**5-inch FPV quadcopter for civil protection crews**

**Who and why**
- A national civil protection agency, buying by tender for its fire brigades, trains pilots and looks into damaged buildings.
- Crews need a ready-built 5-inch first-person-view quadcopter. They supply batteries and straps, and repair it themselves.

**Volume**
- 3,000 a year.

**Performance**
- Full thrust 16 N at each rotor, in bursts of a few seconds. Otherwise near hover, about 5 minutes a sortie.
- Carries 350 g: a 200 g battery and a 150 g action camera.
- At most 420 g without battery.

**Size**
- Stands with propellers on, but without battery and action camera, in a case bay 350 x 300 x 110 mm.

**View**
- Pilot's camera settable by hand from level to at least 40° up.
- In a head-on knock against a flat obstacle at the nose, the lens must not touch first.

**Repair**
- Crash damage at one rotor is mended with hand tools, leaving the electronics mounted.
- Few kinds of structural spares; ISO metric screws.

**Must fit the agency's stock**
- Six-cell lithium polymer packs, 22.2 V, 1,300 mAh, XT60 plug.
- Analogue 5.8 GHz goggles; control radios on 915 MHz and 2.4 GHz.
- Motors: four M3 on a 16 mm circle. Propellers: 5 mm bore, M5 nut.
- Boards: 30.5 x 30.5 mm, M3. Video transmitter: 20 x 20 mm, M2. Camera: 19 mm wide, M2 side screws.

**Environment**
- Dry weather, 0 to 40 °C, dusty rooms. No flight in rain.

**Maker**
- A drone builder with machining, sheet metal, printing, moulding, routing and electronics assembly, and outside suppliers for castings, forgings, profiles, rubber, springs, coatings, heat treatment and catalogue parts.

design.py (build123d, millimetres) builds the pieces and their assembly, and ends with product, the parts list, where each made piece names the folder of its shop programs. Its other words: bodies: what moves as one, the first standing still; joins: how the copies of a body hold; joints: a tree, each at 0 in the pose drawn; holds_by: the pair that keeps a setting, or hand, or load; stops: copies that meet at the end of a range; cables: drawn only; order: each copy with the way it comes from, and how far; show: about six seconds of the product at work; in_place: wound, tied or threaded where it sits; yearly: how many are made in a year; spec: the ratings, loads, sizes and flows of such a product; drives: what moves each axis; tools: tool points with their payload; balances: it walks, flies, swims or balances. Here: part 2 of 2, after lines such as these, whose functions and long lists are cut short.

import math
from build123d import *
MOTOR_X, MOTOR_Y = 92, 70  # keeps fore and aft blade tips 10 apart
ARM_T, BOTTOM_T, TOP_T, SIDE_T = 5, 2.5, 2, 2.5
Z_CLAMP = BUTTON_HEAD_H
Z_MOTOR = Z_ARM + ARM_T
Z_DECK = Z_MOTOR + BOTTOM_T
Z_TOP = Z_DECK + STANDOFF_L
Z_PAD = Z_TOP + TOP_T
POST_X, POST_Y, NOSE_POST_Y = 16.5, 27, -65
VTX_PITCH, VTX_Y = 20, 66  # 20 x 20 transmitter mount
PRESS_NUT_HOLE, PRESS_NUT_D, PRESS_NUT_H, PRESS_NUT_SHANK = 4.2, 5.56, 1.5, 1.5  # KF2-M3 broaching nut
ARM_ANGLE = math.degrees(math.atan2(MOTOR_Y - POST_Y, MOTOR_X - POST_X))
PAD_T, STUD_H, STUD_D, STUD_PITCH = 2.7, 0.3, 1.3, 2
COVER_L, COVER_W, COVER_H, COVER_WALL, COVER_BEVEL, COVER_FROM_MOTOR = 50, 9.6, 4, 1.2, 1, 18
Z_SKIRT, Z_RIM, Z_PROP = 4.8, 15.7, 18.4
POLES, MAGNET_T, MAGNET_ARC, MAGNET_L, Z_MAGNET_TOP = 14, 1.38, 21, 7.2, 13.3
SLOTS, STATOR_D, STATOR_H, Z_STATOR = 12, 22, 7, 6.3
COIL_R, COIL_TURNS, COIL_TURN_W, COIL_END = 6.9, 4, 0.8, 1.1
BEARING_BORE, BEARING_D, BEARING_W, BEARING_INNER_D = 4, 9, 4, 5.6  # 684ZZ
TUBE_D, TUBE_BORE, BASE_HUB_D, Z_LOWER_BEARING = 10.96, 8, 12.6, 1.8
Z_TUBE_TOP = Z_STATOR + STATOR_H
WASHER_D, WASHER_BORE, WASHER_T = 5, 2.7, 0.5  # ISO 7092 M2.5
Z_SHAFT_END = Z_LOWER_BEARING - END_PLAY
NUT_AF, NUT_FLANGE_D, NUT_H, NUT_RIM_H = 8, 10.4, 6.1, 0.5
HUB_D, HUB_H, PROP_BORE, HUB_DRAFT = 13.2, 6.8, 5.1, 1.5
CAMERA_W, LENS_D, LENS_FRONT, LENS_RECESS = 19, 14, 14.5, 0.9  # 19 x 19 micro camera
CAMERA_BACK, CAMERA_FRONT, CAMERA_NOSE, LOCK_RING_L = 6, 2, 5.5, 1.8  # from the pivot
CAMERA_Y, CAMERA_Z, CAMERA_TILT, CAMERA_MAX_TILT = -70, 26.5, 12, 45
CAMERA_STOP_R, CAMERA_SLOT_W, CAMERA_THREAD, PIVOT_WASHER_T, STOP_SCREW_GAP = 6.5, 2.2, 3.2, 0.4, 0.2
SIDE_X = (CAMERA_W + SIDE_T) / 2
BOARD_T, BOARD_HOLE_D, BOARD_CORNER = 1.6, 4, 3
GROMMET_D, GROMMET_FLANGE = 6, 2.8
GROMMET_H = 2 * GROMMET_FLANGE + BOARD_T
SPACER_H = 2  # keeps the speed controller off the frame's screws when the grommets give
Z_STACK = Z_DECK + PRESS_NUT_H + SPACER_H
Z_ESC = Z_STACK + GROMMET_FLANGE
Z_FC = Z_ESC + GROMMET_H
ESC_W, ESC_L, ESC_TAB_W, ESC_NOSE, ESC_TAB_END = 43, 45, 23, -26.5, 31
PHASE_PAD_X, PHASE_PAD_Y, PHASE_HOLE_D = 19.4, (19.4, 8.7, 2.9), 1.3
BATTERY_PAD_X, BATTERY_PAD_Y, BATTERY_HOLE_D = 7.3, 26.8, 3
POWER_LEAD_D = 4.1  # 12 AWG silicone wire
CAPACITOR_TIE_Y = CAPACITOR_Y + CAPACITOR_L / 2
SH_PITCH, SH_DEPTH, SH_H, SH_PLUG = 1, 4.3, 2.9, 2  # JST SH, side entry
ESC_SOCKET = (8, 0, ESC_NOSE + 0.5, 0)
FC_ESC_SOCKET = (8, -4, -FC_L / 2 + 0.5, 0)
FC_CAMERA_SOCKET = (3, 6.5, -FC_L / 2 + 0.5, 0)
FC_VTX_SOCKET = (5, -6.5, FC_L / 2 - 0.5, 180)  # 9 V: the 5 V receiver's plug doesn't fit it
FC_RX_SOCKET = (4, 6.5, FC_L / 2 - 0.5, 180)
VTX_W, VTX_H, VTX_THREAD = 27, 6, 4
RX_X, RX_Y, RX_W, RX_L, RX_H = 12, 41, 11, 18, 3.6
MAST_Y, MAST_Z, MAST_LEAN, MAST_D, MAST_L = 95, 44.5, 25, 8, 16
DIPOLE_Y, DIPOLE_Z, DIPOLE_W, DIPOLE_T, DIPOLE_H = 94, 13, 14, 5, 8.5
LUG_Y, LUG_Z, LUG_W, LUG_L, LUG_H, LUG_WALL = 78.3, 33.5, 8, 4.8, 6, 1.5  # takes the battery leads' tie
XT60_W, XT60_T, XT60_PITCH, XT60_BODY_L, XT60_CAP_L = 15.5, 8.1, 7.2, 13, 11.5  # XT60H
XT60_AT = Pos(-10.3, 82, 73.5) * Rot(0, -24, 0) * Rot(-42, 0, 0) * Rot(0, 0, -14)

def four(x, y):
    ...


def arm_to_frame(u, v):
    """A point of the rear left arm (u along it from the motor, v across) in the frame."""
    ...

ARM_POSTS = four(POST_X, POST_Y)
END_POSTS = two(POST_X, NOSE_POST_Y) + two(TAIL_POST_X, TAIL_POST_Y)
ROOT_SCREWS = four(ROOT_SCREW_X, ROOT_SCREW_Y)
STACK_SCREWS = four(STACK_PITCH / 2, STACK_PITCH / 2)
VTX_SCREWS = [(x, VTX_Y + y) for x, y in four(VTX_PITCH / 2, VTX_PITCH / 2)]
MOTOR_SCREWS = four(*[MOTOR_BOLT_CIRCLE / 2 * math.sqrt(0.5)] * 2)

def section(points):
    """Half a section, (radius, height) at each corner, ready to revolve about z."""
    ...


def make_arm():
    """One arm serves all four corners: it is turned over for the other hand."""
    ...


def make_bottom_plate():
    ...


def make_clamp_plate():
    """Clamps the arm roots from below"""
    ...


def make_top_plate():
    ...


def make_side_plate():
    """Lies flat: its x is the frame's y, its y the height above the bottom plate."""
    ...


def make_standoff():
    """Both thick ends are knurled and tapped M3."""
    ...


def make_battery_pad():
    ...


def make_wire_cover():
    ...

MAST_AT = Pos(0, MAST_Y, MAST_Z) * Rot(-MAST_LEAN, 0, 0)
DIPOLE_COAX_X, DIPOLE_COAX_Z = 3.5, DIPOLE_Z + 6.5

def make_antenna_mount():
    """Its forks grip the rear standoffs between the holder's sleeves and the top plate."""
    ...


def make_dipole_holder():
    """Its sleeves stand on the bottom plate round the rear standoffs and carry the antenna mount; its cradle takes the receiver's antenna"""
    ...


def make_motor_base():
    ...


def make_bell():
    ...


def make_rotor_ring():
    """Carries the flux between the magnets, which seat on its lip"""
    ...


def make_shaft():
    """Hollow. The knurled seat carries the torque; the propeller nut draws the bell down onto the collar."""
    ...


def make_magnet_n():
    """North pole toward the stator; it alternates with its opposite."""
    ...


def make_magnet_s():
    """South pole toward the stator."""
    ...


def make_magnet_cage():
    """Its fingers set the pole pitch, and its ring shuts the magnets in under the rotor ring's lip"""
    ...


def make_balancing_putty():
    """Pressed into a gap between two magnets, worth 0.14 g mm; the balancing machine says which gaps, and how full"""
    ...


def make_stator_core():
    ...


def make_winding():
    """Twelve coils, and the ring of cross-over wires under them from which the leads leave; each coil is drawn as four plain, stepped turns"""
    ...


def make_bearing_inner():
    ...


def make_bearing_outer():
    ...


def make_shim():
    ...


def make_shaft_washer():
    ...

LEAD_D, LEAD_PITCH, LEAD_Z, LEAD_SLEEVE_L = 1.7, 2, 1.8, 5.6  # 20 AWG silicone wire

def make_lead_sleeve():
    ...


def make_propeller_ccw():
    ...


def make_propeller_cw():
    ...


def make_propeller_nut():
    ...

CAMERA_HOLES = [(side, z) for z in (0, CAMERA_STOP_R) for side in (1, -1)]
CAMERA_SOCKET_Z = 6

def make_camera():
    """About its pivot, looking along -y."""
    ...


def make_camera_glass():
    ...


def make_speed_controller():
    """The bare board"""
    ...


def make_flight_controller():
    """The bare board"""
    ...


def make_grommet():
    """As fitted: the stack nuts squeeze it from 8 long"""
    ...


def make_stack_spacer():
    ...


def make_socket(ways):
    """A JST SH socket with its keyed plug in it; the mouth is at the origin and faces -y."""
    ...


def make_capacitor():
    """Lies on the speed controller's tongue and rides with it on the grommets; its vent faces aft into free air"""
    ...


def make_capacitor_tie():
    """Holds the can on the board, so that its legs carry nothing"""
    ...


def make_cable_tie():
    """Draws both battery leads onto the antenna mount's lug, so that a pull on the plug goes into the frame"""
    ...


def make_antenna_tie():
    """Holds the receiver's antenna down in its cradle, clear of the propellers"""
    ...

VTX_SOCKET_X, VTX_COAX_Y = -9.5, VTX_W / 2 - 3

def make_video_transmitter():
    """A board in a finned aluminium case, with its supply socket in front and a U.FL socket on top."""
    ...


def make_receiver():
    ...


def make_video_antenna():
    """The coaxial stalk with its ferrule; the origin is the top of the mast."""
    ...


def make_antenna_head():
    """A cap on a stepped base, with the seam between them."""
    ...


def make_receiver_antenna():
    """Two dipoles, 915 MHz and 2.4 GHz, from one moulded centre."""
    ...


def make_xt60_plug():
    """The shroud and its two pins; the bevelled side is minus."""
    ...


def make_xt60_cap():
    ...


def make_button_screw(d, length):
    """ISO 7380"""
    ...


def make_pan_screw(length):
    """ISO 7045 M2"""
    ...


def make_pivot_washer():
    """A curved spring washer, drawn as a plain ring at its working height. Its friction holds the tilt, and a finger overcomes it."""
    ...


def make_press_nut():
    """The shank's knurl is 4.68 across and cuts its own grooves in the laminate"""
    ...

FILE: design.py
def make_stack_nut():
    """ISO 10511 M3"""
    with BuildPart() as nut:
        with BuildSketch():
            RegularPolygon(2.75, 6, major_radius=False)
        extrude(amount=2.4)
        revolve(section([(0, 2.4), (2.6, 2.4), (2.6, 3.6), (2.2, 4), (0, 4)]))
        Hole(1.5)
    return nut.part


# ================================================================ places
ROTORS = ["front left", "front right", "rear right", "rear left"]
SIDES = four(1, 1)
MOTORS = [Pos(x * MOTOR_X, y * MOTOR_Y, Z_MOTOR) * Rot(0, 0, math.degrees(math.atan2(y * (MOTOR_Y - POST_Y), x * (MOTOR_X - POST_X)))) for x, y in SIDES]
SPINDLES = [Pos(x * MOTOR_X, y * MOTOR_Y, Z_MOTOR) for x, y in SIDES]
BELLS = [at * Rot(0, 0, turn) for at, turn in zip(SPINDLES, (12, 54, 12, 58))]
PROPELLERS = [at * Pos(0, 0, Z_PROP) * Rot(0, 0, turn) for at, turn in zip(SPINDLES, (85, 90, 269, 271))]
ARMS = [at * (Pos(0, 0, -ARM_T) if x * y > 0 else Rot(180, 0, 0)) for at, (x, y) in zip(MOTORS, SIDES)]
CAMERA_AT = Pos(0, CAMERA_Y, CAMERA_Z) * Rot(-CAMERA_TILT, 0, 0)
CAMERA_SEATS = [CAMERA_AT * Pos(side * (CAMERA_W / 2 + SIDE_T), 0, z) * Rot(0, side * 90, 0) for side, z in CAMERA_HOLES]
UPWARD = Rot(180, 0, 0)
BEARING_LEVELS = (Z_LOWER_BEARING, Z_TUBE_TOP - BEARING_W)


def socket_at(socket, board_z):
    return Pos(socket[1], socket[2], board_z + BOARD_T) * Rot(0, 0, socket[3])


if __name__ == "__main__":
    arm, side_plate, standoff, wire_cover = make_arm(), make_side_plate(), make_standoff(), make_wire_cover()
    base, core, winding, sleeve = make_motor_base(), make_stator_core(), make_winding(), make_lead_sleeve()
    bell, ring, shaft = make_bell(), make_rotor_ring(), make_shaft()
    north, south, cage, putty = make_magnet_n(), make_magnet_s(), make_magnet_cage(), make_balancing_putty()
    inner, outer, shim, washer = make_bearing_inner(), make_bearing_outer(), make_shim(), make_shaft_washer()
    ccw, cw, propeller_nut = make_propeller_ccw(), make_propeller_cw(), make_propeller_nut()
    m3x8, m3x12, m3x16, m3x35 = (make_button_screw(3, length) for length in (8, 12, 16, 35))
    shaft_screw, m2x5, press_nut, stack_nut = make_button_screw(2.5, 4), make_pan_screw(5), make_press_nut(), make_stack_nut()
    pivot_washer, spacer, grommet = make_pivot_washer(), make_stack_spacer(), make_grommet()
    socket_8, socket_5, socket_4, socket_3 = (make_socket(ways) for ways in (8, 5, 4, 3))

    assembly = Compound(children=[
        Pos(0, 0, Z_MOTOR) * make_bottom_plate(),  # Bottom plate-1
        Pos(0, 0, Z_CLAMP) * make_clamp_plate(),  # Clamp plate-1
        Pos(0, 0, Z_TOP) * make_top_plate(),  # Top plate-1
        Pos(0, 0, Z_PAD) * make_battery_pad(),  # Battery pad-1
        *[at * arm for at in ARMS],  # Arm
        *[Pos(side * SIDE_X - SIDE_T / 2, 0, Z_DECK) * Plane.YZ.location * side_plate for side in (1, -1)],  # Side plate
        *[Pos(x, y, Z_DECK) * standoff for x, y in ARM_POSTS + END_POSTS],  # Standoff
        *[Pos(x, y, Z_DECK) * press_nut for x, y in ROOT_SCREWS + STACK_SCREWS],  # Press nut
        *[Pos(x, y, Z_CLAMP) * UPWARD * m3x12 for x, y in ROOT_SCREWS],  # Root screw
        *[Pos(x, y, Z_CLAMP) * UPWARD * m3x16 for x, y in ARM_POSTS],  # Arm screw
        *[Pos(x, y, Z_CLAMP) * UPWARD * m3x35 for x, y in STACK_SCREWS],  # Stack screw
        *[Pos(x, y, Z_MOTOR) * UPWARD * m3x8 for x, y in END_POSTS],  # Bottom screw
        *[Pos(x, y, Z_PAD) * m3x8 for x, y in ARM_POSTS + END_POSTS],  # Top screw
        *[at * Pos(-COVER_FROM_MOTOR - COVER_L, 0) * wire_cover for at in MOTORS],  # Wire cover
        *[at * base for at in MOTORS],  # Motor base
        *[at * Pos(x, y, -ARM_T) * UPWARD * m3x8 for at in MOTORS for x, y in MOTOR_SCREWS],  # Motor screw
        *[at * core for at in MOTORS],  # Stator core
        *[at * winding for at in MOTORS],  # Winding
        *[at * Pos(-COVER_FROM_MOTOR + 0.1, 0) * sleeve for at in MOTORS],  # Lead sleeve
        *[at * Pos(0, 0, z) * outer for at in SPINDLES for z in BEARING_LEVELS],  # Bearing outer ring
        *[at * Pos(0, 0, z) * inner for at in SPINDLES for z in BEARING_LEVELS],  # Bearing inner ring
        *[at * shaft for at in BELLS],  # Shaft
        *[at * bell for at in BELLS],  # Bell
        *[at * ring for at in BELLS],  # Rotor ring
        *[at * Rot(0, 0, k * 360 / POLES) * north for at in BELLS for k in range(0, POLES, 2)],  # Magnet N
        *[at * Rot(0, 0, k * 360 / POLES) * south for at in BELLS for k in range(1, POLES, 2)],  # Magnet S
        *[at * cage for at in BELLS],  # Magnet cage
        *[at * Rot(0, 0, 180 / POLES) * putty for at in BELLS],  # Balancing putty
        *[at * Pos(0, 0, Z_TUBE_TOP) * shim for at in SPINDLES],  # Shim
        *[at * Pos(0, 0, Z_SHAFT_END - WASHER_T) * washer for at in SPINDLES],  # Shaft washer
        *[at * Pos(0, 0, Z_SHAFT_END - WASHER_T) * UPWARD * shaft_screw for at in SPINDLES],  # Shaft screw
        *[at * ccw for at in PROPELLERS[0::2]],  # Propeller CCW
        *[at * cw for at in PROPELLERS[1::2]],  # Propeller CW
        *[at * Pos(0, 0, HUB_H) * propeller_nut for at in PROPELLERS],  # Propeller nut
        CAMERA_AT * make_camera(),  # Camera-1
        CAMERA_AT * Pos(0, LENS_RECESS - LENS_FRONT) * Rot(90, 0, 0) * make_camera_glass(),  # Camera glass-1
        *[at * pivot_washer for at in CAMERA_SEATS[:2]],  # Pivot washer
        *[at * Pos(0, 0, PIVOT_WASHER_T) * m2x5 for at in CAMERA_SEATS[:2]],  # Pivot screw
        *[at * Pos(0, 0, STOP_SCREW_GAP) * m2x5 for at in CAMERA_SEATS[2:]],  # Stop screw
        Pos(0, 0, Z_ESC) * make_speed_controller(),  # Speed controller-1
        Pos(0, 0, Z_FC) * make_flight_controller(),  # Flight controller-1
        *[Pos(x, y, Z_STACK - SPACER_H) * spacer for x, y in STACK_SCREWS],  # Stack spacer
        *[Pos(x, y, z - GROMMET_FLANGE) * grommet for z in (Z_ESC, Z_FC) for x, y in STACK_SCREWS],  # Grommet
        *[Pos(x, y, Z_STACK + 2 * GROMMET_H) * stack_nut for x, y in STACK_SCREWS],  # Stack nut
        *[at * socket_8 for at in (socket_at(ESC_SOCKET, Z_ESC), socket_at(FC_ESC_SOCKET, Z_FC))],  # Stack socket
        socket_at(FC_VTX_SOCKET, Z_FC) * socket_5,  # Video socket-1
        socket_at(FC_RX_SOCKET, Z_FC) * socket_4,  # Radio socket-1
        socket_at(FC_CAMERA_SOCKET, Z_FC) * socket_3,  # Camera socket-1
        make_capacitor(),  # Capacitor-1
        make_capacitor_tie(),  # Capacitor tie-1
        make_cable_tie(),  # Cable tie-1
        make_antenna_tie(),  # Antenna tie-1
        Pos(0, VTX_Y, Z_DECK) * make_video_transmitter(),  # Video transmitter-1
        *[Pos(x, y, Z_MOTOR) * UPWARD * m2x5 for x, y in VTX_SCREWS],  # Transmitter screw
        Pos(RX_X, RX_Y, Z_DECK) * make_receiver(),  # Receiver-1
        make_antenna_mount(),  # Antenna mount-1
        make_dipole_holder(),  # Dipole holder-1
        MAST_AT * make_video_antenna(),  # Video antenna-1
        MAST_AT * make_antenna_head(),  # Antenna head-1
        Pos(0, DIPOLE_Y, DIPOLE_Z) * make_receiver_antenna(),  # Receiver antenna-1
        XT60_AT * make_xt60_plug(),  # XT60 plug-1
        XT60_AT * make_xt60_cap(),  # XT60 cap-1
    ])


# ================================================================ wiring
def spot(place, x=0, y=0, z=0):
    return (place * Pos(x, y, z)).position


def cable(d, colour, *stations):
    """stations: (point, direction), with the body's name as a third entry where it is not the frame."""
    return {"d": d, "finish": f"{colour} rubber", "through": [[body[0] if body else "frame", list(Vector(at)), list(Vector(way).normalized())] for at, way, *body in stations]}


def motor_lead(corner, phase):
    """From the winding, through sleeve and cover, round the standoff to its pad. Phase 0 lies nearest the standoff."""
    sx, sy = SIDES[corner]
    across, inward = LEAD_PITCH * (1 - phase), -Vector(1, 0).rotate(Axis.Z, ARM_ANGLE)
    mouth = -COVER_FROM_MOTOR - COVER_L
    on_arm = [(-7.3, Z_STATOR - COIL_END - 0.5, -1.7), (-12.3, LEAD_Z, 0), (-15, LEAD_Z, 0), (mouth + 1, LEAD_Z, 0)]
    way = [(Vector(*arm_to_frame(u, across), Z_MOTOR + z), inward + Vector(0, 0, fall)) for u, z, fall in on_arm]
    level = Z_ESC + BOARD_T + LEAD_D / 2
    pad, beside = Vector(PHASE_PAD_X, PHASE_PAD_Y[phase], level), (ESC_W + LEAD_D) / 2 + 0.1
    way += [
        [((21.8, 28, 16.3), (-0.45, -0.8, 0.85)), (pad, (-0.15, -1, 0))],
        [((23, 26.5, 14.4), (-0.3, -1, 0.65)), ((beside, 16.5, level - 0.3), (-0.1, -1, 0.3)), (pad, (-0.6, -1, 0))],
        [((23.8, 25, 12.2), (-0.35, -1, 0.4)), ((beside + 0.3, 9.5, level - 0.7), (-0.1, -1, 0.35)), (pad, (-0.8, -1, 0))],
    ][phase]
    mirrored = [tuple(Vector(sx * v.X, sy * v.Y, v.Z) for v in map(Vector, station)) for station in way]
    return cable(LEAD_D, "black", *mirrored)


def power_lead(side, colour):
    """From its solder pad, past the capacitor, over the transmitter, through the cable tie, up through the notch into the plug."""
    into_plug, level = spot(XT60_AT, z=1) - spot(XT60_AT), Z_ESC + BOARD_T + POWER_LEAD_D / 2
    bend = (-3.4, 76.5, 60) if side > 0 else (-7.4, 77.5, 58)
    return cable(
        POWER_LEAD_D, colour,
        ((side * BATTERY_PAD_X, BATTERY_PAD_Y, level), AFT),
        ((side * 8.3, CAPACITOR_TIE_Y + 3, level), AFT),
        ((side * 3.4, 63, level + 0.3), (-side * 0.2, 1, 0)),
        ((side * POWER_LEAD_D / 2, LUG_Y - POWER_LEAD_D / 2, LUG_Z), (0, 0, 1)),
        (bend, (-0.35, 0.15, 1)),
        (spot(XT60_AT, side * (XT60_PITCH - 0.8) / 2), into_plug),
        (spot(XT60_AT, side * (XT60_PITCH - 0.8) / 2, 0, XT60_CAP_L), into_plug),
    )


def plug_pin(socket, board_z, way):
    return spot(socket_at(socket, board_z), (way - (socket[0] - 1) / 2) * SH_PITCH, -SH_PLUG, SH_H / 2)


SIGNAL_D, COAX_D = 0.8, 1.13
FORE, AFT, DOWN = (0, -1, 0), (0, 1, 0), (0, 0, -1)


def stack_lead(way, colour):
    low, high = plug_pin(ESC_SOCKET, Z_ESC, way), plug_pin(FC_ESC_SOCKET, Z_FC, way)
    return cable(SIGNAL_D, colour, (low, FORE), (Vector((low.X + high.X) / 2, low.Y - GROMMET_H / 2, (low.Z + high.Z) / 2), (0, 0, 1)), (high, AFT))


def camera_lead(way, colour):
    """The sag is its slack for the tilt."""
    pin = plug_pin(FC_CAMERA_SOCKET, Z_FC, way)
    end = spot(CAMERA_AT, way - 1, CAMERA_BACK + 3, CAMERA_SOCKET_Z)
    return cable(SIGNAL_D, colour, (pin, FORE), ((pin.X - 1, -35, 19), FORE), ((pin.X - 4, -49, 27), (-0.3, -1, 0.7)), (end, spot(CAMERA_AT, y=-1) - spot(CAMERA_AT), "camera"))


def transmitter_lead(way, colour):
    pin = plug_pin(FC_VTX_SOCKET, Z_FC, way)
    aside = pin.X - FC_VTX_SOCKET[1]
    return cable(SIGNAL_D, colour, (pin, AFT), ((-13.5 + aside, 33.5, 25.5), (-0.3, 1, -0.7)), ((-13.3 + aside, 42.5, 17), (0.3, 1, -0.7)), ((VTX_SOCKET_X + aside, VTX_Y - VTX_W / 2 - 2, Z_DECK + VTX_H - 2.5), AFT))


def receiver_lead(way, colour):
    pin = plug_pin(FC_RX_SOCKET, Z_FC, way)
    aside = pin.X - FC_RX_SOCKET[1]
    return cable(SIGNAL_D, colour, (pin, AFT), ((RX_X + 1 + aside, 33, 26), (0.3, 1, -0.6)), ((RX_X + 1.5 + aside, RX_Y - 3, Z_DECK + RX_H), DOWN))


def copies(name, first, last=None):
    return [f"{name}-{k}" for k in range(first, (last or first) + 1)]


def female(d, pitch, start, end):
    return {"male": False, "d": d, "pitch": pitch, "from": list(start), "to": list(end)}


def put(names, way=None, travel=30):
    return {"put": names, **({"from": list(way), "travel": travel} if way else {})}


ABOVE, BELOW = (0, 0, 1), (0, 0, -1)


def propeller_copy(k):
    return f"Propeller {'CCW' if k % 2 else 'CW'}-{(k + 1) // 2}"


def magnets(k, poles="NS"):
    return [magnet for pole in poles for magnet in copies(f"Magnet {pole}", POLES // 2 * (k - 1) + 1, POLES // 2 * k)]


def rotor_copies(k):
    return [f"{name}-{k}" for name in ("Shaft", "Bell", "Rotor ring", "Magnet cage", "Balancing putty", "Shim", "Shaft washer", "Shaft screw", "Propeller nut")] + copies("Bearing inner ring", 2 * k - 1, 2 * k) + magnets(k) + [propeller_copy(k)]


def motor_joins(k):
    return [
        [f"Stator core-{k}", f"Motor base-{k}", "glue"],
        [f"Shaft-{k}", f"Bell-{k}", "press"],
        [f"Rotor ring-{k}", f"Bell-{k}", "glue"],
        *[[bonded, f"Rotor ring-{k}", "glue"] for bonded in (*magnets(k), f"Magnet cage-{k}", f"Balancing putty-{k}")],
        *[[ring, f"Motor base-{k}", "press"] for ring in copies("Bearing outer ring", 2 * k - 1, 2 * k)],  # a light press with retaining compound
        *[[ring, f"Shaft-{k}", "press"] for ring in copies("Bearing inner ring", 2 * k - 1, 2 * k)],  # a push fit to a light press: the ground h6 journal in the rings' bores
        [f"Wire cover-{k}", f"Arm-{k}", "glue"],  # adhesive tape
    ]


def locked_threads():
    """Each screw that is held by thread lock, and what it goes into."""
    posts = copies("Standoff", 1, 8)
    return [
        *zip(copies("Top screw", 1, 8), posts),
        *zip(copies("Arm screw", 1, 4) + copies("Bottom screw", 1, 4), posts),
        *zip(copies("Root screw", 1, 4) + copies("Stack screw", 1, 4), copies("Press nut", 1, 8)),
        *zip(copies("Shaft screw", 1, 4), copies("Shaft", 1, 4)),
        *[(screw, f"Motor base-{k // 4 + 1}") for k, screw in enumerate(copies("Motor screw", 1, 16))],
        *[(screw, "Video transmitter-1") for screw in copies("Transmitter screw", 1, 4)],
        *[(screw, "Camera-1") for screw in copies("Pivot screw", 1, 2) + copies("Stop screw", 1, 2)],
    ]


def motor_steps(k):
    """Each motor is built aside and then screwed to its arm."""
    lower, upper = ([f"Bearing outer ring-{n}", f"Bearing inner ring-{n}"] for n in (2 * k - 1, 2 * k))
    poles = [put([f"Magnet cage-{k}"]), put(magnets(k, "N"), ABOVE), put(magnets(k, "S"), ABOVE)]
    rotor = [
        put([f"Bell-{k}"]), put([f"Shaft-{k}"], BELOW), put([f"Rotor ring-{k}"], BELOW), {"group": f"poles {k}", "steps": poles}, put([f"@poles {k}"], BELOW),
        {"put": [f"Balancing putty-{k}"], "in_place": "poured"},  # the cured rotor is spun on its journal and trimmed to grade G6.3, 0.035 g mm
        put([f"Shim-{k}"], BELOW),
    ]
    motor = [
        put([f"Motor base-{k}"]), put(upper, ABOVE), put([f"Stator core-{k}", f"Winding-{k}", f"Lead sleeve-{k}"], ABOVE),
        {"group": f"rotor {k}", "steps": rotor},
        put([f"@rotor {k}"], ABOVE),  # a tubular anvil reaches through the empty lower seat and backs the upper bearing's inner ring
        put(lower, BELOW),  # a flat punch bears on both rings at once; the base is held by its four threads and the shaft's top is backed
        put([f"Shaft washer-{k}"], BELOW), put([f"Shaft screw-{k}"], BELOW),
    ]
    return [{"group": f"motor {k}", "steps": motor}, put([f"@motor {k}"], ABOVE), put(copies("Motor screw", 4 * k - 3, 4 * k), BELOW)]


CARBON_SHEET = "3K twill carbon laminate"
LAMINATE = {"material": "phenolic laminate", "finish": "#343436 plastic"}
BLACK_STEEL = {"finish": "blackened steel"}
STATOR = "wound stator 2207 with sleeved leads for a brushless motor, 12 slots, 1900 KV, 25 V 40 A"
CAMERA = "FPV micro camera 19 x 19 with brass M2 inserts, 1200 TVL, 5 V 0.6 W"
VIDEO_ANTENNA = "5.8 GHz circular polarised antenna with U.FL lead"
XT60 = "XT60H battery plug with cap, 60 A"
MAGNET = {"material": "neodymium", "finish": "nickel", "grams": 0.33}
TIE = {"bought": "cable tie 2.5 x 100, 80 N", "material": "nylon", "finish": "black plastic", "grams": 0.25}

product = {
    "name": "5-inch FPV quadcopter",
    "yearly": 3000,
    "pieces": {
        "Bottom plate": {"folder": "bottom_plate", **LAMINATE},
        "Clamp plate": {"folder": "clamp_plate", **LAMINATE},
        "Top plate": {"folder": "top_plate", **LAMINATE, "finish": "#48484a plastic"},
        "Arm": {"folder": "arm", **LAMINATE, "material": CARBON_SHEET},
        "Side plate": {"folder": "side_plate", **LAMINATE},
        "Standoff": {"folder": "standoff", "material": "aluminium 6061-T6", "finish": "black anodised"},
        "Battery pad": {"folder": "battery_pad", "material": "rubber EPDM", "finish": "#303030 rubber"},
        "Wire cover": {"folder": "wire_cover", "material": "PC", "finish": "#453e3a plastic"},
        "Antenna mount": {"folder": "antenna_mount", "material": "TPU", "finish": "black rubber"},
        "Dipole holder": {"folder": "dipole_holder", "material": "TPU", "finish": "black rubber"},
        "Motor base": {"folder": "motor_base", "material": "aluminium 7075-T6", "finish": "grey anodised"},
        "Bell": {"folder": "bell", "material": "aluminium 7075-T6", "finish": "grey anodised"},
        "Rotor ring": {"folder": "rotor_ring", "material": "mild steel S235", "finish": "nickel"},
        "Magnet cage": {"folder": "magnet_cage", "material": "PA6-GF30", "finish": "black plastic"},
        "Shaft": {"folder": "shaft", "material": "stainless steel 420", "finish": "stainless steel"},
        "Propeller CCW": {"folder": "propeller_ccw", "material": "PC", "finish": "clear"},
        "Propeller CW": {"folder": "propeller_cw", "material": "PC", "finish": "clear"},
        "Speed controller": {"folder": "speed_controller", "material": "FR4", "finish": "black plastic"},
        "Flight controller": {"folder": "flight_controller", "material": "FR4", "finish": "black plastic"},
        "Stator core": {"bought": STATOR, "material": "silicon steel", "finish": "dark green paint", "grams": 8.2},
        "Winding": {"bought": STATOR, "material": "copper", "finish": "copper", "grams": 5.5},
        "Magnet N": {"bought": "arc magnet N52SH 4.4 x 7.2 x 1.4, magnetised radially, north inside, end marked", **MAGNET},
        "Magnet S": {"bought": "arc magnet N52SH 4.4 x 7.2 x 1.4, magnetised radially, south inside", **MAGNET},
        "Balancing putty": {"bought": "two-part epoxy resin putty for balancing rotors", "material": "resin", "finish": "blue plastic", "grams": 0.012},
        "Bearing outer ring": {"bought": "BEARING 684"},
        "Bearing inner ring": {"bought": "BEARING 684"},
        "Shim": {"bought": "shim washer 4 x 6 x 0.3", "material": "brass", "finish": "brass", "grams": 0.04},
        "Shaft washer": {"bought": "small washer 2.7 x 5 x 0.5", "material": "brass", "finish": "brass", "grams": 0.06},
        "Lead sleeve": {"bought": STATOR, "material": "rubber", "finish": "black rubber", "grams": 0.1},
        "Propeller nut": {"bought": "low flanged nylon-insert lock nut M5", "material": "steel", **BLACK_STEEL, "grams": 1.7, "threads": [female(5, 0.8, (0, 0, 0), (0, 0, NUT_H - NUT_RIM_H))]},
        "Shaft screw": {"bought": "ISO7380 M2.5x4", **BLACK_STEEL},
        "Motor screw": {"bought": "ISO7380 M3x8", **BLACK_STEEL},
        "Top screw": {"bought": "ISO7380 M3x8", **BLACK_STEEL},
        "Bottom screw": {"bought": "ISO7380 M3x8", **BLACK_STEEL},
        "Root screw": {"bought": "ISO7380 M3x12", **BLACK_STEEL},
        "Arm screw": {"bought": "ISO7380 M3x16", **BLACK_STEEL},
        "Stack screw": {"bought": "ISO7380 M3x35", **BLACK_STEEL},
        "Pivot screw": {"bought": "ISO7045 M2x5", **BLACK_STEEL},
        "Pivot washer": {"bought": "curved spring washer M2, 2.2 x 5 x 0.2, 20 N at 0.4 high", "material": "steel", **BLACK_STEEL, "grams": 0.025},
        "Stop screw": {"bought": "ISO7045 M2x5", **BLACK_STEEL},
        "Transmitter screw": {"bought": "ISO7045 M2x5", **BLACK_STEEL},
        "Press nut": {"bought": "broaching press nut M3 with knurled shank, for laminate", "material": "steel", "finish": "zinc steel", "grams": 0.3,
                      "threads": [female(3, 0.5, (0, 0, -PRESS_NUT_SHANK), (0, 0, PRESS_NUT_H))]},
        "Stack nut": {"bought": "ISO10511 M3"},
        "Stack spacer": {"bought": "round spacer M3 x 2, bore 3.2, outside 6, nylon", "material": "nylon", "finish": "black plastic", "grams": 0.05},
        "Grommet": {"bought": "silicone damping grommet M3 x 8 for a 4 mm board hole", "material": "silicone", "finish": "black rubber", "grams": 0.15},
        "Stack socket": {"bought": "JST SH 8-way socket with plug", "material": "nylon", "finish": "white plastic", "grams": 0.3},
        "Video socket": {"bought": "JST SH 5-way socket with plug", "material": "nylon", "finish": "white plastic", "grams": 0.2},
        "Radio socket": {"bought": "JST SH 4-way socket with plug", "material": "nylon", "finish": "white plastic", "grams": 0.2},
        "Camera socket": {"bought": "JST SH 3-way socket with plug", "material": "nylon", "finish": "white plastic", "grams": 0.15},
        "Capacitor": {"bought": "electrolytic capacitor 1000 uF 35 V low ESR, 10 x 20", "material": "aluminium", "finish": "black plastic", "grams": 3},
        "Cable tie": TIE,
        "Capacitor tie": TIE,
        "Antenna tie": TIE,
        "Camera": {"bought": CAMERA, "material": "ABS", "finish": "black plastic", "grams": 7.5,
                   "threads": [female(2, 0.4, (side * CAMERA_W / 2, 0, z), (side * (CAMERA_W / 2 - CAMERA_THREAD), 0, z)) for side, z in CAMERA_HOLES]},
        "Camera glass": {"bought": CAMERA, "material": "glass", "finish": "#08090b plastic", "grams": 0.06},
        "Video transmitter": {"bought": "5.8 GHz video transmitter 800 mW with heat sink, 9 V 4 W", "material": "aluminium", "finish": "black anodised", "grams": 9,
                              "threads": [female(2, 0.4, (x, y - VTX_Y, 0), (x, y - VTX_Y, VTX_THREAD)) for x, y in VTX_SCREWS]},
        "Receiver": {"bought": "dual-band control receiver 915 MHz and 2.4 GHz in shrink sleeve, 5 V 0.5 W", "material": "FR4", "finish": "black plastic", "grams": 1.5},
        "Video antenna": {"bought": VIDEO_ANTENNA, "material": "PVC", "finish": "black plastic", "grams": 2.5},
        "Antenna head": {"bought": VIDEO_ANTENNA, "material": "PC", "finish": "#77767e plastic", "grams": 1.8},
        "Receiver antenna": {"bought": "dual-band T antenna with U.FL lead", "material": "PVC", "finish": "black plastic", "grams": 3},
        "XT60 plug": {"bought": XT60, "material": "nylon", "finish": "#38383b plastic", "grams": 3.6},
        "XT60 cap": {"bought": XT60, "material": "nylon", "finish": "#6c6c72 plastic", "grams": 0.8},
    },
    "bodies": {
        "frame": ["Bottom plate-1"],
        **{f"{name} rotor": rotor_copies(k) for k, name in enumerate(ROTORS, 1)},
        "camera": ["Camera-1", "Camera glass-1", *copies("Pivot screw", 1, 2), *copies("Pivot washer", 1, 2), *copies("Stop screw", 1, 2)],
    },
    "joins": [
        *[join for k in range(1, 5) for join in motor_joins(k)],
        *[[nut, "Bottom plate-1", "press"] for nut in copies("Press nut", 1, 8)],
        *[[screw, thread, "glue"] for screw, thread in locked_threads()],  # medium thread lock, which the key undoes
        ["Battery pad-1", "Top plate-1", "glue"],
        ["Receiver-1", "Bottom plate-1", "glue"],  # foam tape
        ["Cable tie-1", "Antenna mount-1", "tie"],
        ["Capacitor tie-1", "Speed controller-1", "tie"],
        ["Antenna tie-1", "Dipole holder-1", "tie"],
        *[[holder, post, join] for holder, join in (("Antenna mount-1", "clamp"), ("Dipole holder-1", "press")) for post in copies("Standoff", 7, 8)],
        ["Video antenna-1", "Antenna mount-1", "press"],
        ["Receiver antenna-1", "Dipole holder-1", "press"],
        ["Capacitor-1", "Speed controller-1", "solder"],
        ["Stack socket-1", "Speed controller-1", "solder"],
        *[[socket, "Flight controller-1", "solder"] for socket in ("Stack socket-2", "Video socket-1", "Radio socket-1", "Camera socket-1")],
    ],

    "joints": [
        *[{"name": f"{name} propeller", "type": "hinge", "on": "frame", "moves": f"{name} rotor", "at": list(spot(at, z=Z_STATOR)), "axis": [0, 0, -x * y]} for name, at, (x, y) in zip(ROTORS, SPINDLES, SIDES)],
        {"name": "camera tilt", "type": "hinge", "on": "frame", "moves": "camera", "at": [0, CAMERA_Y, CAMERA_Z], "axis": [-1, 0, 0],
         "range": [-CAMERA_TILT, CAMERA_MAX_TILT - CAMERA_TILT], "holds_by": ["Pivot screw-1", "Side plate-1"]},  # by the spring washers' friction; a finger sets it
    ],
    "stops": [{"joint": "camera tilt", "at": end, "between": ["Stop screw-1", "Side plate-1"]} for end in (-CAMERA_TILT, CAMERA_MAX_TILT - CAMERA_TILT)],
    # 1900 rpm/V gives 5 mN m an ampere: 26 A rated, 40 A peak; 30,000 rpm under load
    "drives": [{"joint": f"{name} propeller", "by": [f"Stator core-{k}", f"Rotor ring-{k}"], "rated": 0.13, "peak": 0.2, "speed": 180000} for k, name in enumerate(ROTORS, 1)],
    "tools": [{"on": "Battery pad-1", "at": [0, 0, Z_PAD + PAD_T], "payload_kg": 0.35}],  # battery and action camera, in the pilot's straps round the top plate
    "balances": True,
    # Rails
    #   VBAT  22.2 V (25.2 full) from a six-cell pack on the XT60: 6 A in hover, 160 A for seconds; 12 AWG leads to the speed controller
    #   10 V  speed controller's converter, 0.3 A: gate drivers      3.3 V  a regulator on each board, 0.1 and 0.2 A: processors and sensors
    #   9 V   flight controller's converter, 1 A: video transmitter  5 V    flight controller's converter, 1 A: camera and receiver
    # Each motor: one three-phase bridge of the speed controller, 40 A peak, by three 20 AWG leads; the idle phase gives the rotor's position
    # A bridge has six 1.2 milliohm transistors, a resistor on each gate and 20 uF at each half: the four lose 6.5 W in their transistors at 26 A, 15 W at 40 A
    # A 33 V flat-clamp suppressor lies across VBAT, and a fuse guards the stack lead; the flight controller watches the pack's voltage and current
    # It throttles back to 60 A, the plug's rating, once a burst has lasted 5 s
    # Stack lead: VBAT, ground, four throttle signals, current, telemetry.  Camera lead: 5 V, ground, video
    # Transmitter lead: 9 V, ground, video, control, video ground.  Receiver lead: 5 V, ground, two serial lines.  One coaxial lead to each antenna
    # There is no main fuse, switch, brake or stop button: the radio's arming switch and loss of signal cut the drives, and unplugging isolates
    "cables": [
        power_lead(1, "#f03a22"),
        power_lead(-1, "black"),
        *[motor_lead(corner, phase) for corner in range(4) for phase in range(3)],
        *[stack_lead(way, colour) for way, colour in enumerate(("red", "black", "white", "white", "white", "white", "yellow", "green"))],
        *[camera_lead(way, colour) for way, colour in enumerate(("red", "black", "yellow"))],
        *[transmitter_lead(way, colour) for way, colour in enumerate(("red", "black", "yellow", "green", "black"))],
        *[receiver_lead(way, colour) for way, colour in enumerate(("red", "black", "white", "yellow"))],
        cable(COAX_D, "black", (spot(MAST_AT, z=-MAST_L), spot(MAST_AT, z=-1) - spot(MAST_AT)), ((0, VTX_Y + VTX_COAX_Y + 1, Z_DECK + VTX_H + 0.8), FORE)),
        cable(COAX_D, "black", ((DIPOLE_COAX_X, DIPOLE_Y - DIPOLE_T / 2, DIPOLE_COAX_Z), FORE), ((DIPOLE_COAX_X, 84, DIPOLE_COAX_Z), FORE), ((RX_X, 57, 18.2), FORE), ((RX_X, RX_Y + 6, Z_DECK + RX_H + 0.5), (0, -1, -0.2))),
    ],
    "order": [
        put(["Bottom plate-1"]),
        put(copies("Press nut", 1, 8), ABOVE),
        *[put([arm], BELOW) for arm in copies("Arm", 1, 4)],
        put(["Clamp plate-1"], BELOW),
        put(copies("Root screw", 1, 4), BELOW),
        put(copies("Stack screw", 1, 4), BELOW, 40),
        put(copies("Arm screw", 1, 4) + copies("Bottom screw", 1, 4), BELOW),
        put(copies("Standoff", 1, 8), ABOVE),
        *[step for k in range(1, 5) for step in motor_steps(k)],
        put(copies("Stack spacer", 1, 4), ABOVE),
        {"group": "speed controller", "steps": [
            put(["Speed controller-1"]), put(["Stack socket-1", "Capacitor-1"], ABOVE), {"put": ["Capacitor tie-1"], "in_place": "tied"}, put(copies("Grommet", 1, 4), ABOVE, 10)]},
        put(["@speed controller"], ABOVE),
        {"group": "flight controller", "steps": [put(["Flight controller-1"]), put(["Stack socket-2", "Camera socket-1", "Video socket-1", "Radio socket-1"], ABOVE), put(copies("Grommet", 5, 8), ABOVE, 10)]},
        put(["@flight controller"], ABOVE),
        put(copies("Stack nut", 1, 4), ABOVE),
        put(["Video transmitter-1", "Receiver-1"], ABOVE),
        put(copies("Transmitter screw", 1, 4), BELOW),
        put(["Dipole holder-1"], ABOVE, 40),
        put(["Receiver antenna-1"], ABOVE, 40),
        {"put": ["Antenna tie-1"], "in_place": "tied"},
        put(["Antenna mount-1"], ABOVE),
        {"put": ["Cable tie-1"], "in_place": "tied"},
        {"group": "camera cage", "steps": [
            put(["Camera-1", "Camera glass-1"]), put(["Side plate-1"], (1, 0, 0)), put(["Side plate-2"], (-1, 0, 0)),
            *[put([f"{name}-{k}"], (side, 0, 0)) for k, side in ((1, 1), (2, -1)) for name in ("Pivot washer", "Pivot screw", "Stop screw")]]},
        put(["@camera cage"], ABOVE, 40),
        put(copies("Wire cover", 1, 4), ABOVE),
        put(["Top plate-1"], ABOVE),
        put(copies("Top screw", 1, 8), ABOVE),
        put(["Battery pad-1"], ABOVE),
        put(["Video antenna-1", "Antenna head-1"], spot(MAST_AT, z=1) - spot(MAST_AT)),
        put(["XT60 plug-1", "XT60 cap-1"], ABOVE),  # soldered on with the capacitor; its leads are bent up through the notch last
        put([propeller_copy(k) for k in range(1, 5)], ABOVE),
        put(copies("Propeller nut", 1, 4), ABOVE),
    ],
    "show": [
        {"move": {"camera tilt": CAMERA_MAX_TILT - CAMERA_TILT}, "seconds": 0.8},
        {"move": {"camera tilt": 0}, "seconds": 0.7},
        {"move": {f"{name} propeller": 360 for name in ROTORS}, "seconds": 1.5},
        {"move": {f"{name} propeller": 2880 for name in ROTORS}, "seconds": 3, "steady": True},
    ],
    "spec": {
        "grams": 380,
        "volts": 22.2,
        "loads": [{"on": "Motor base-1", "newtons": 16, "way": [0, 0, 1]}],  # full thrust; the four arms are alike
    },
}
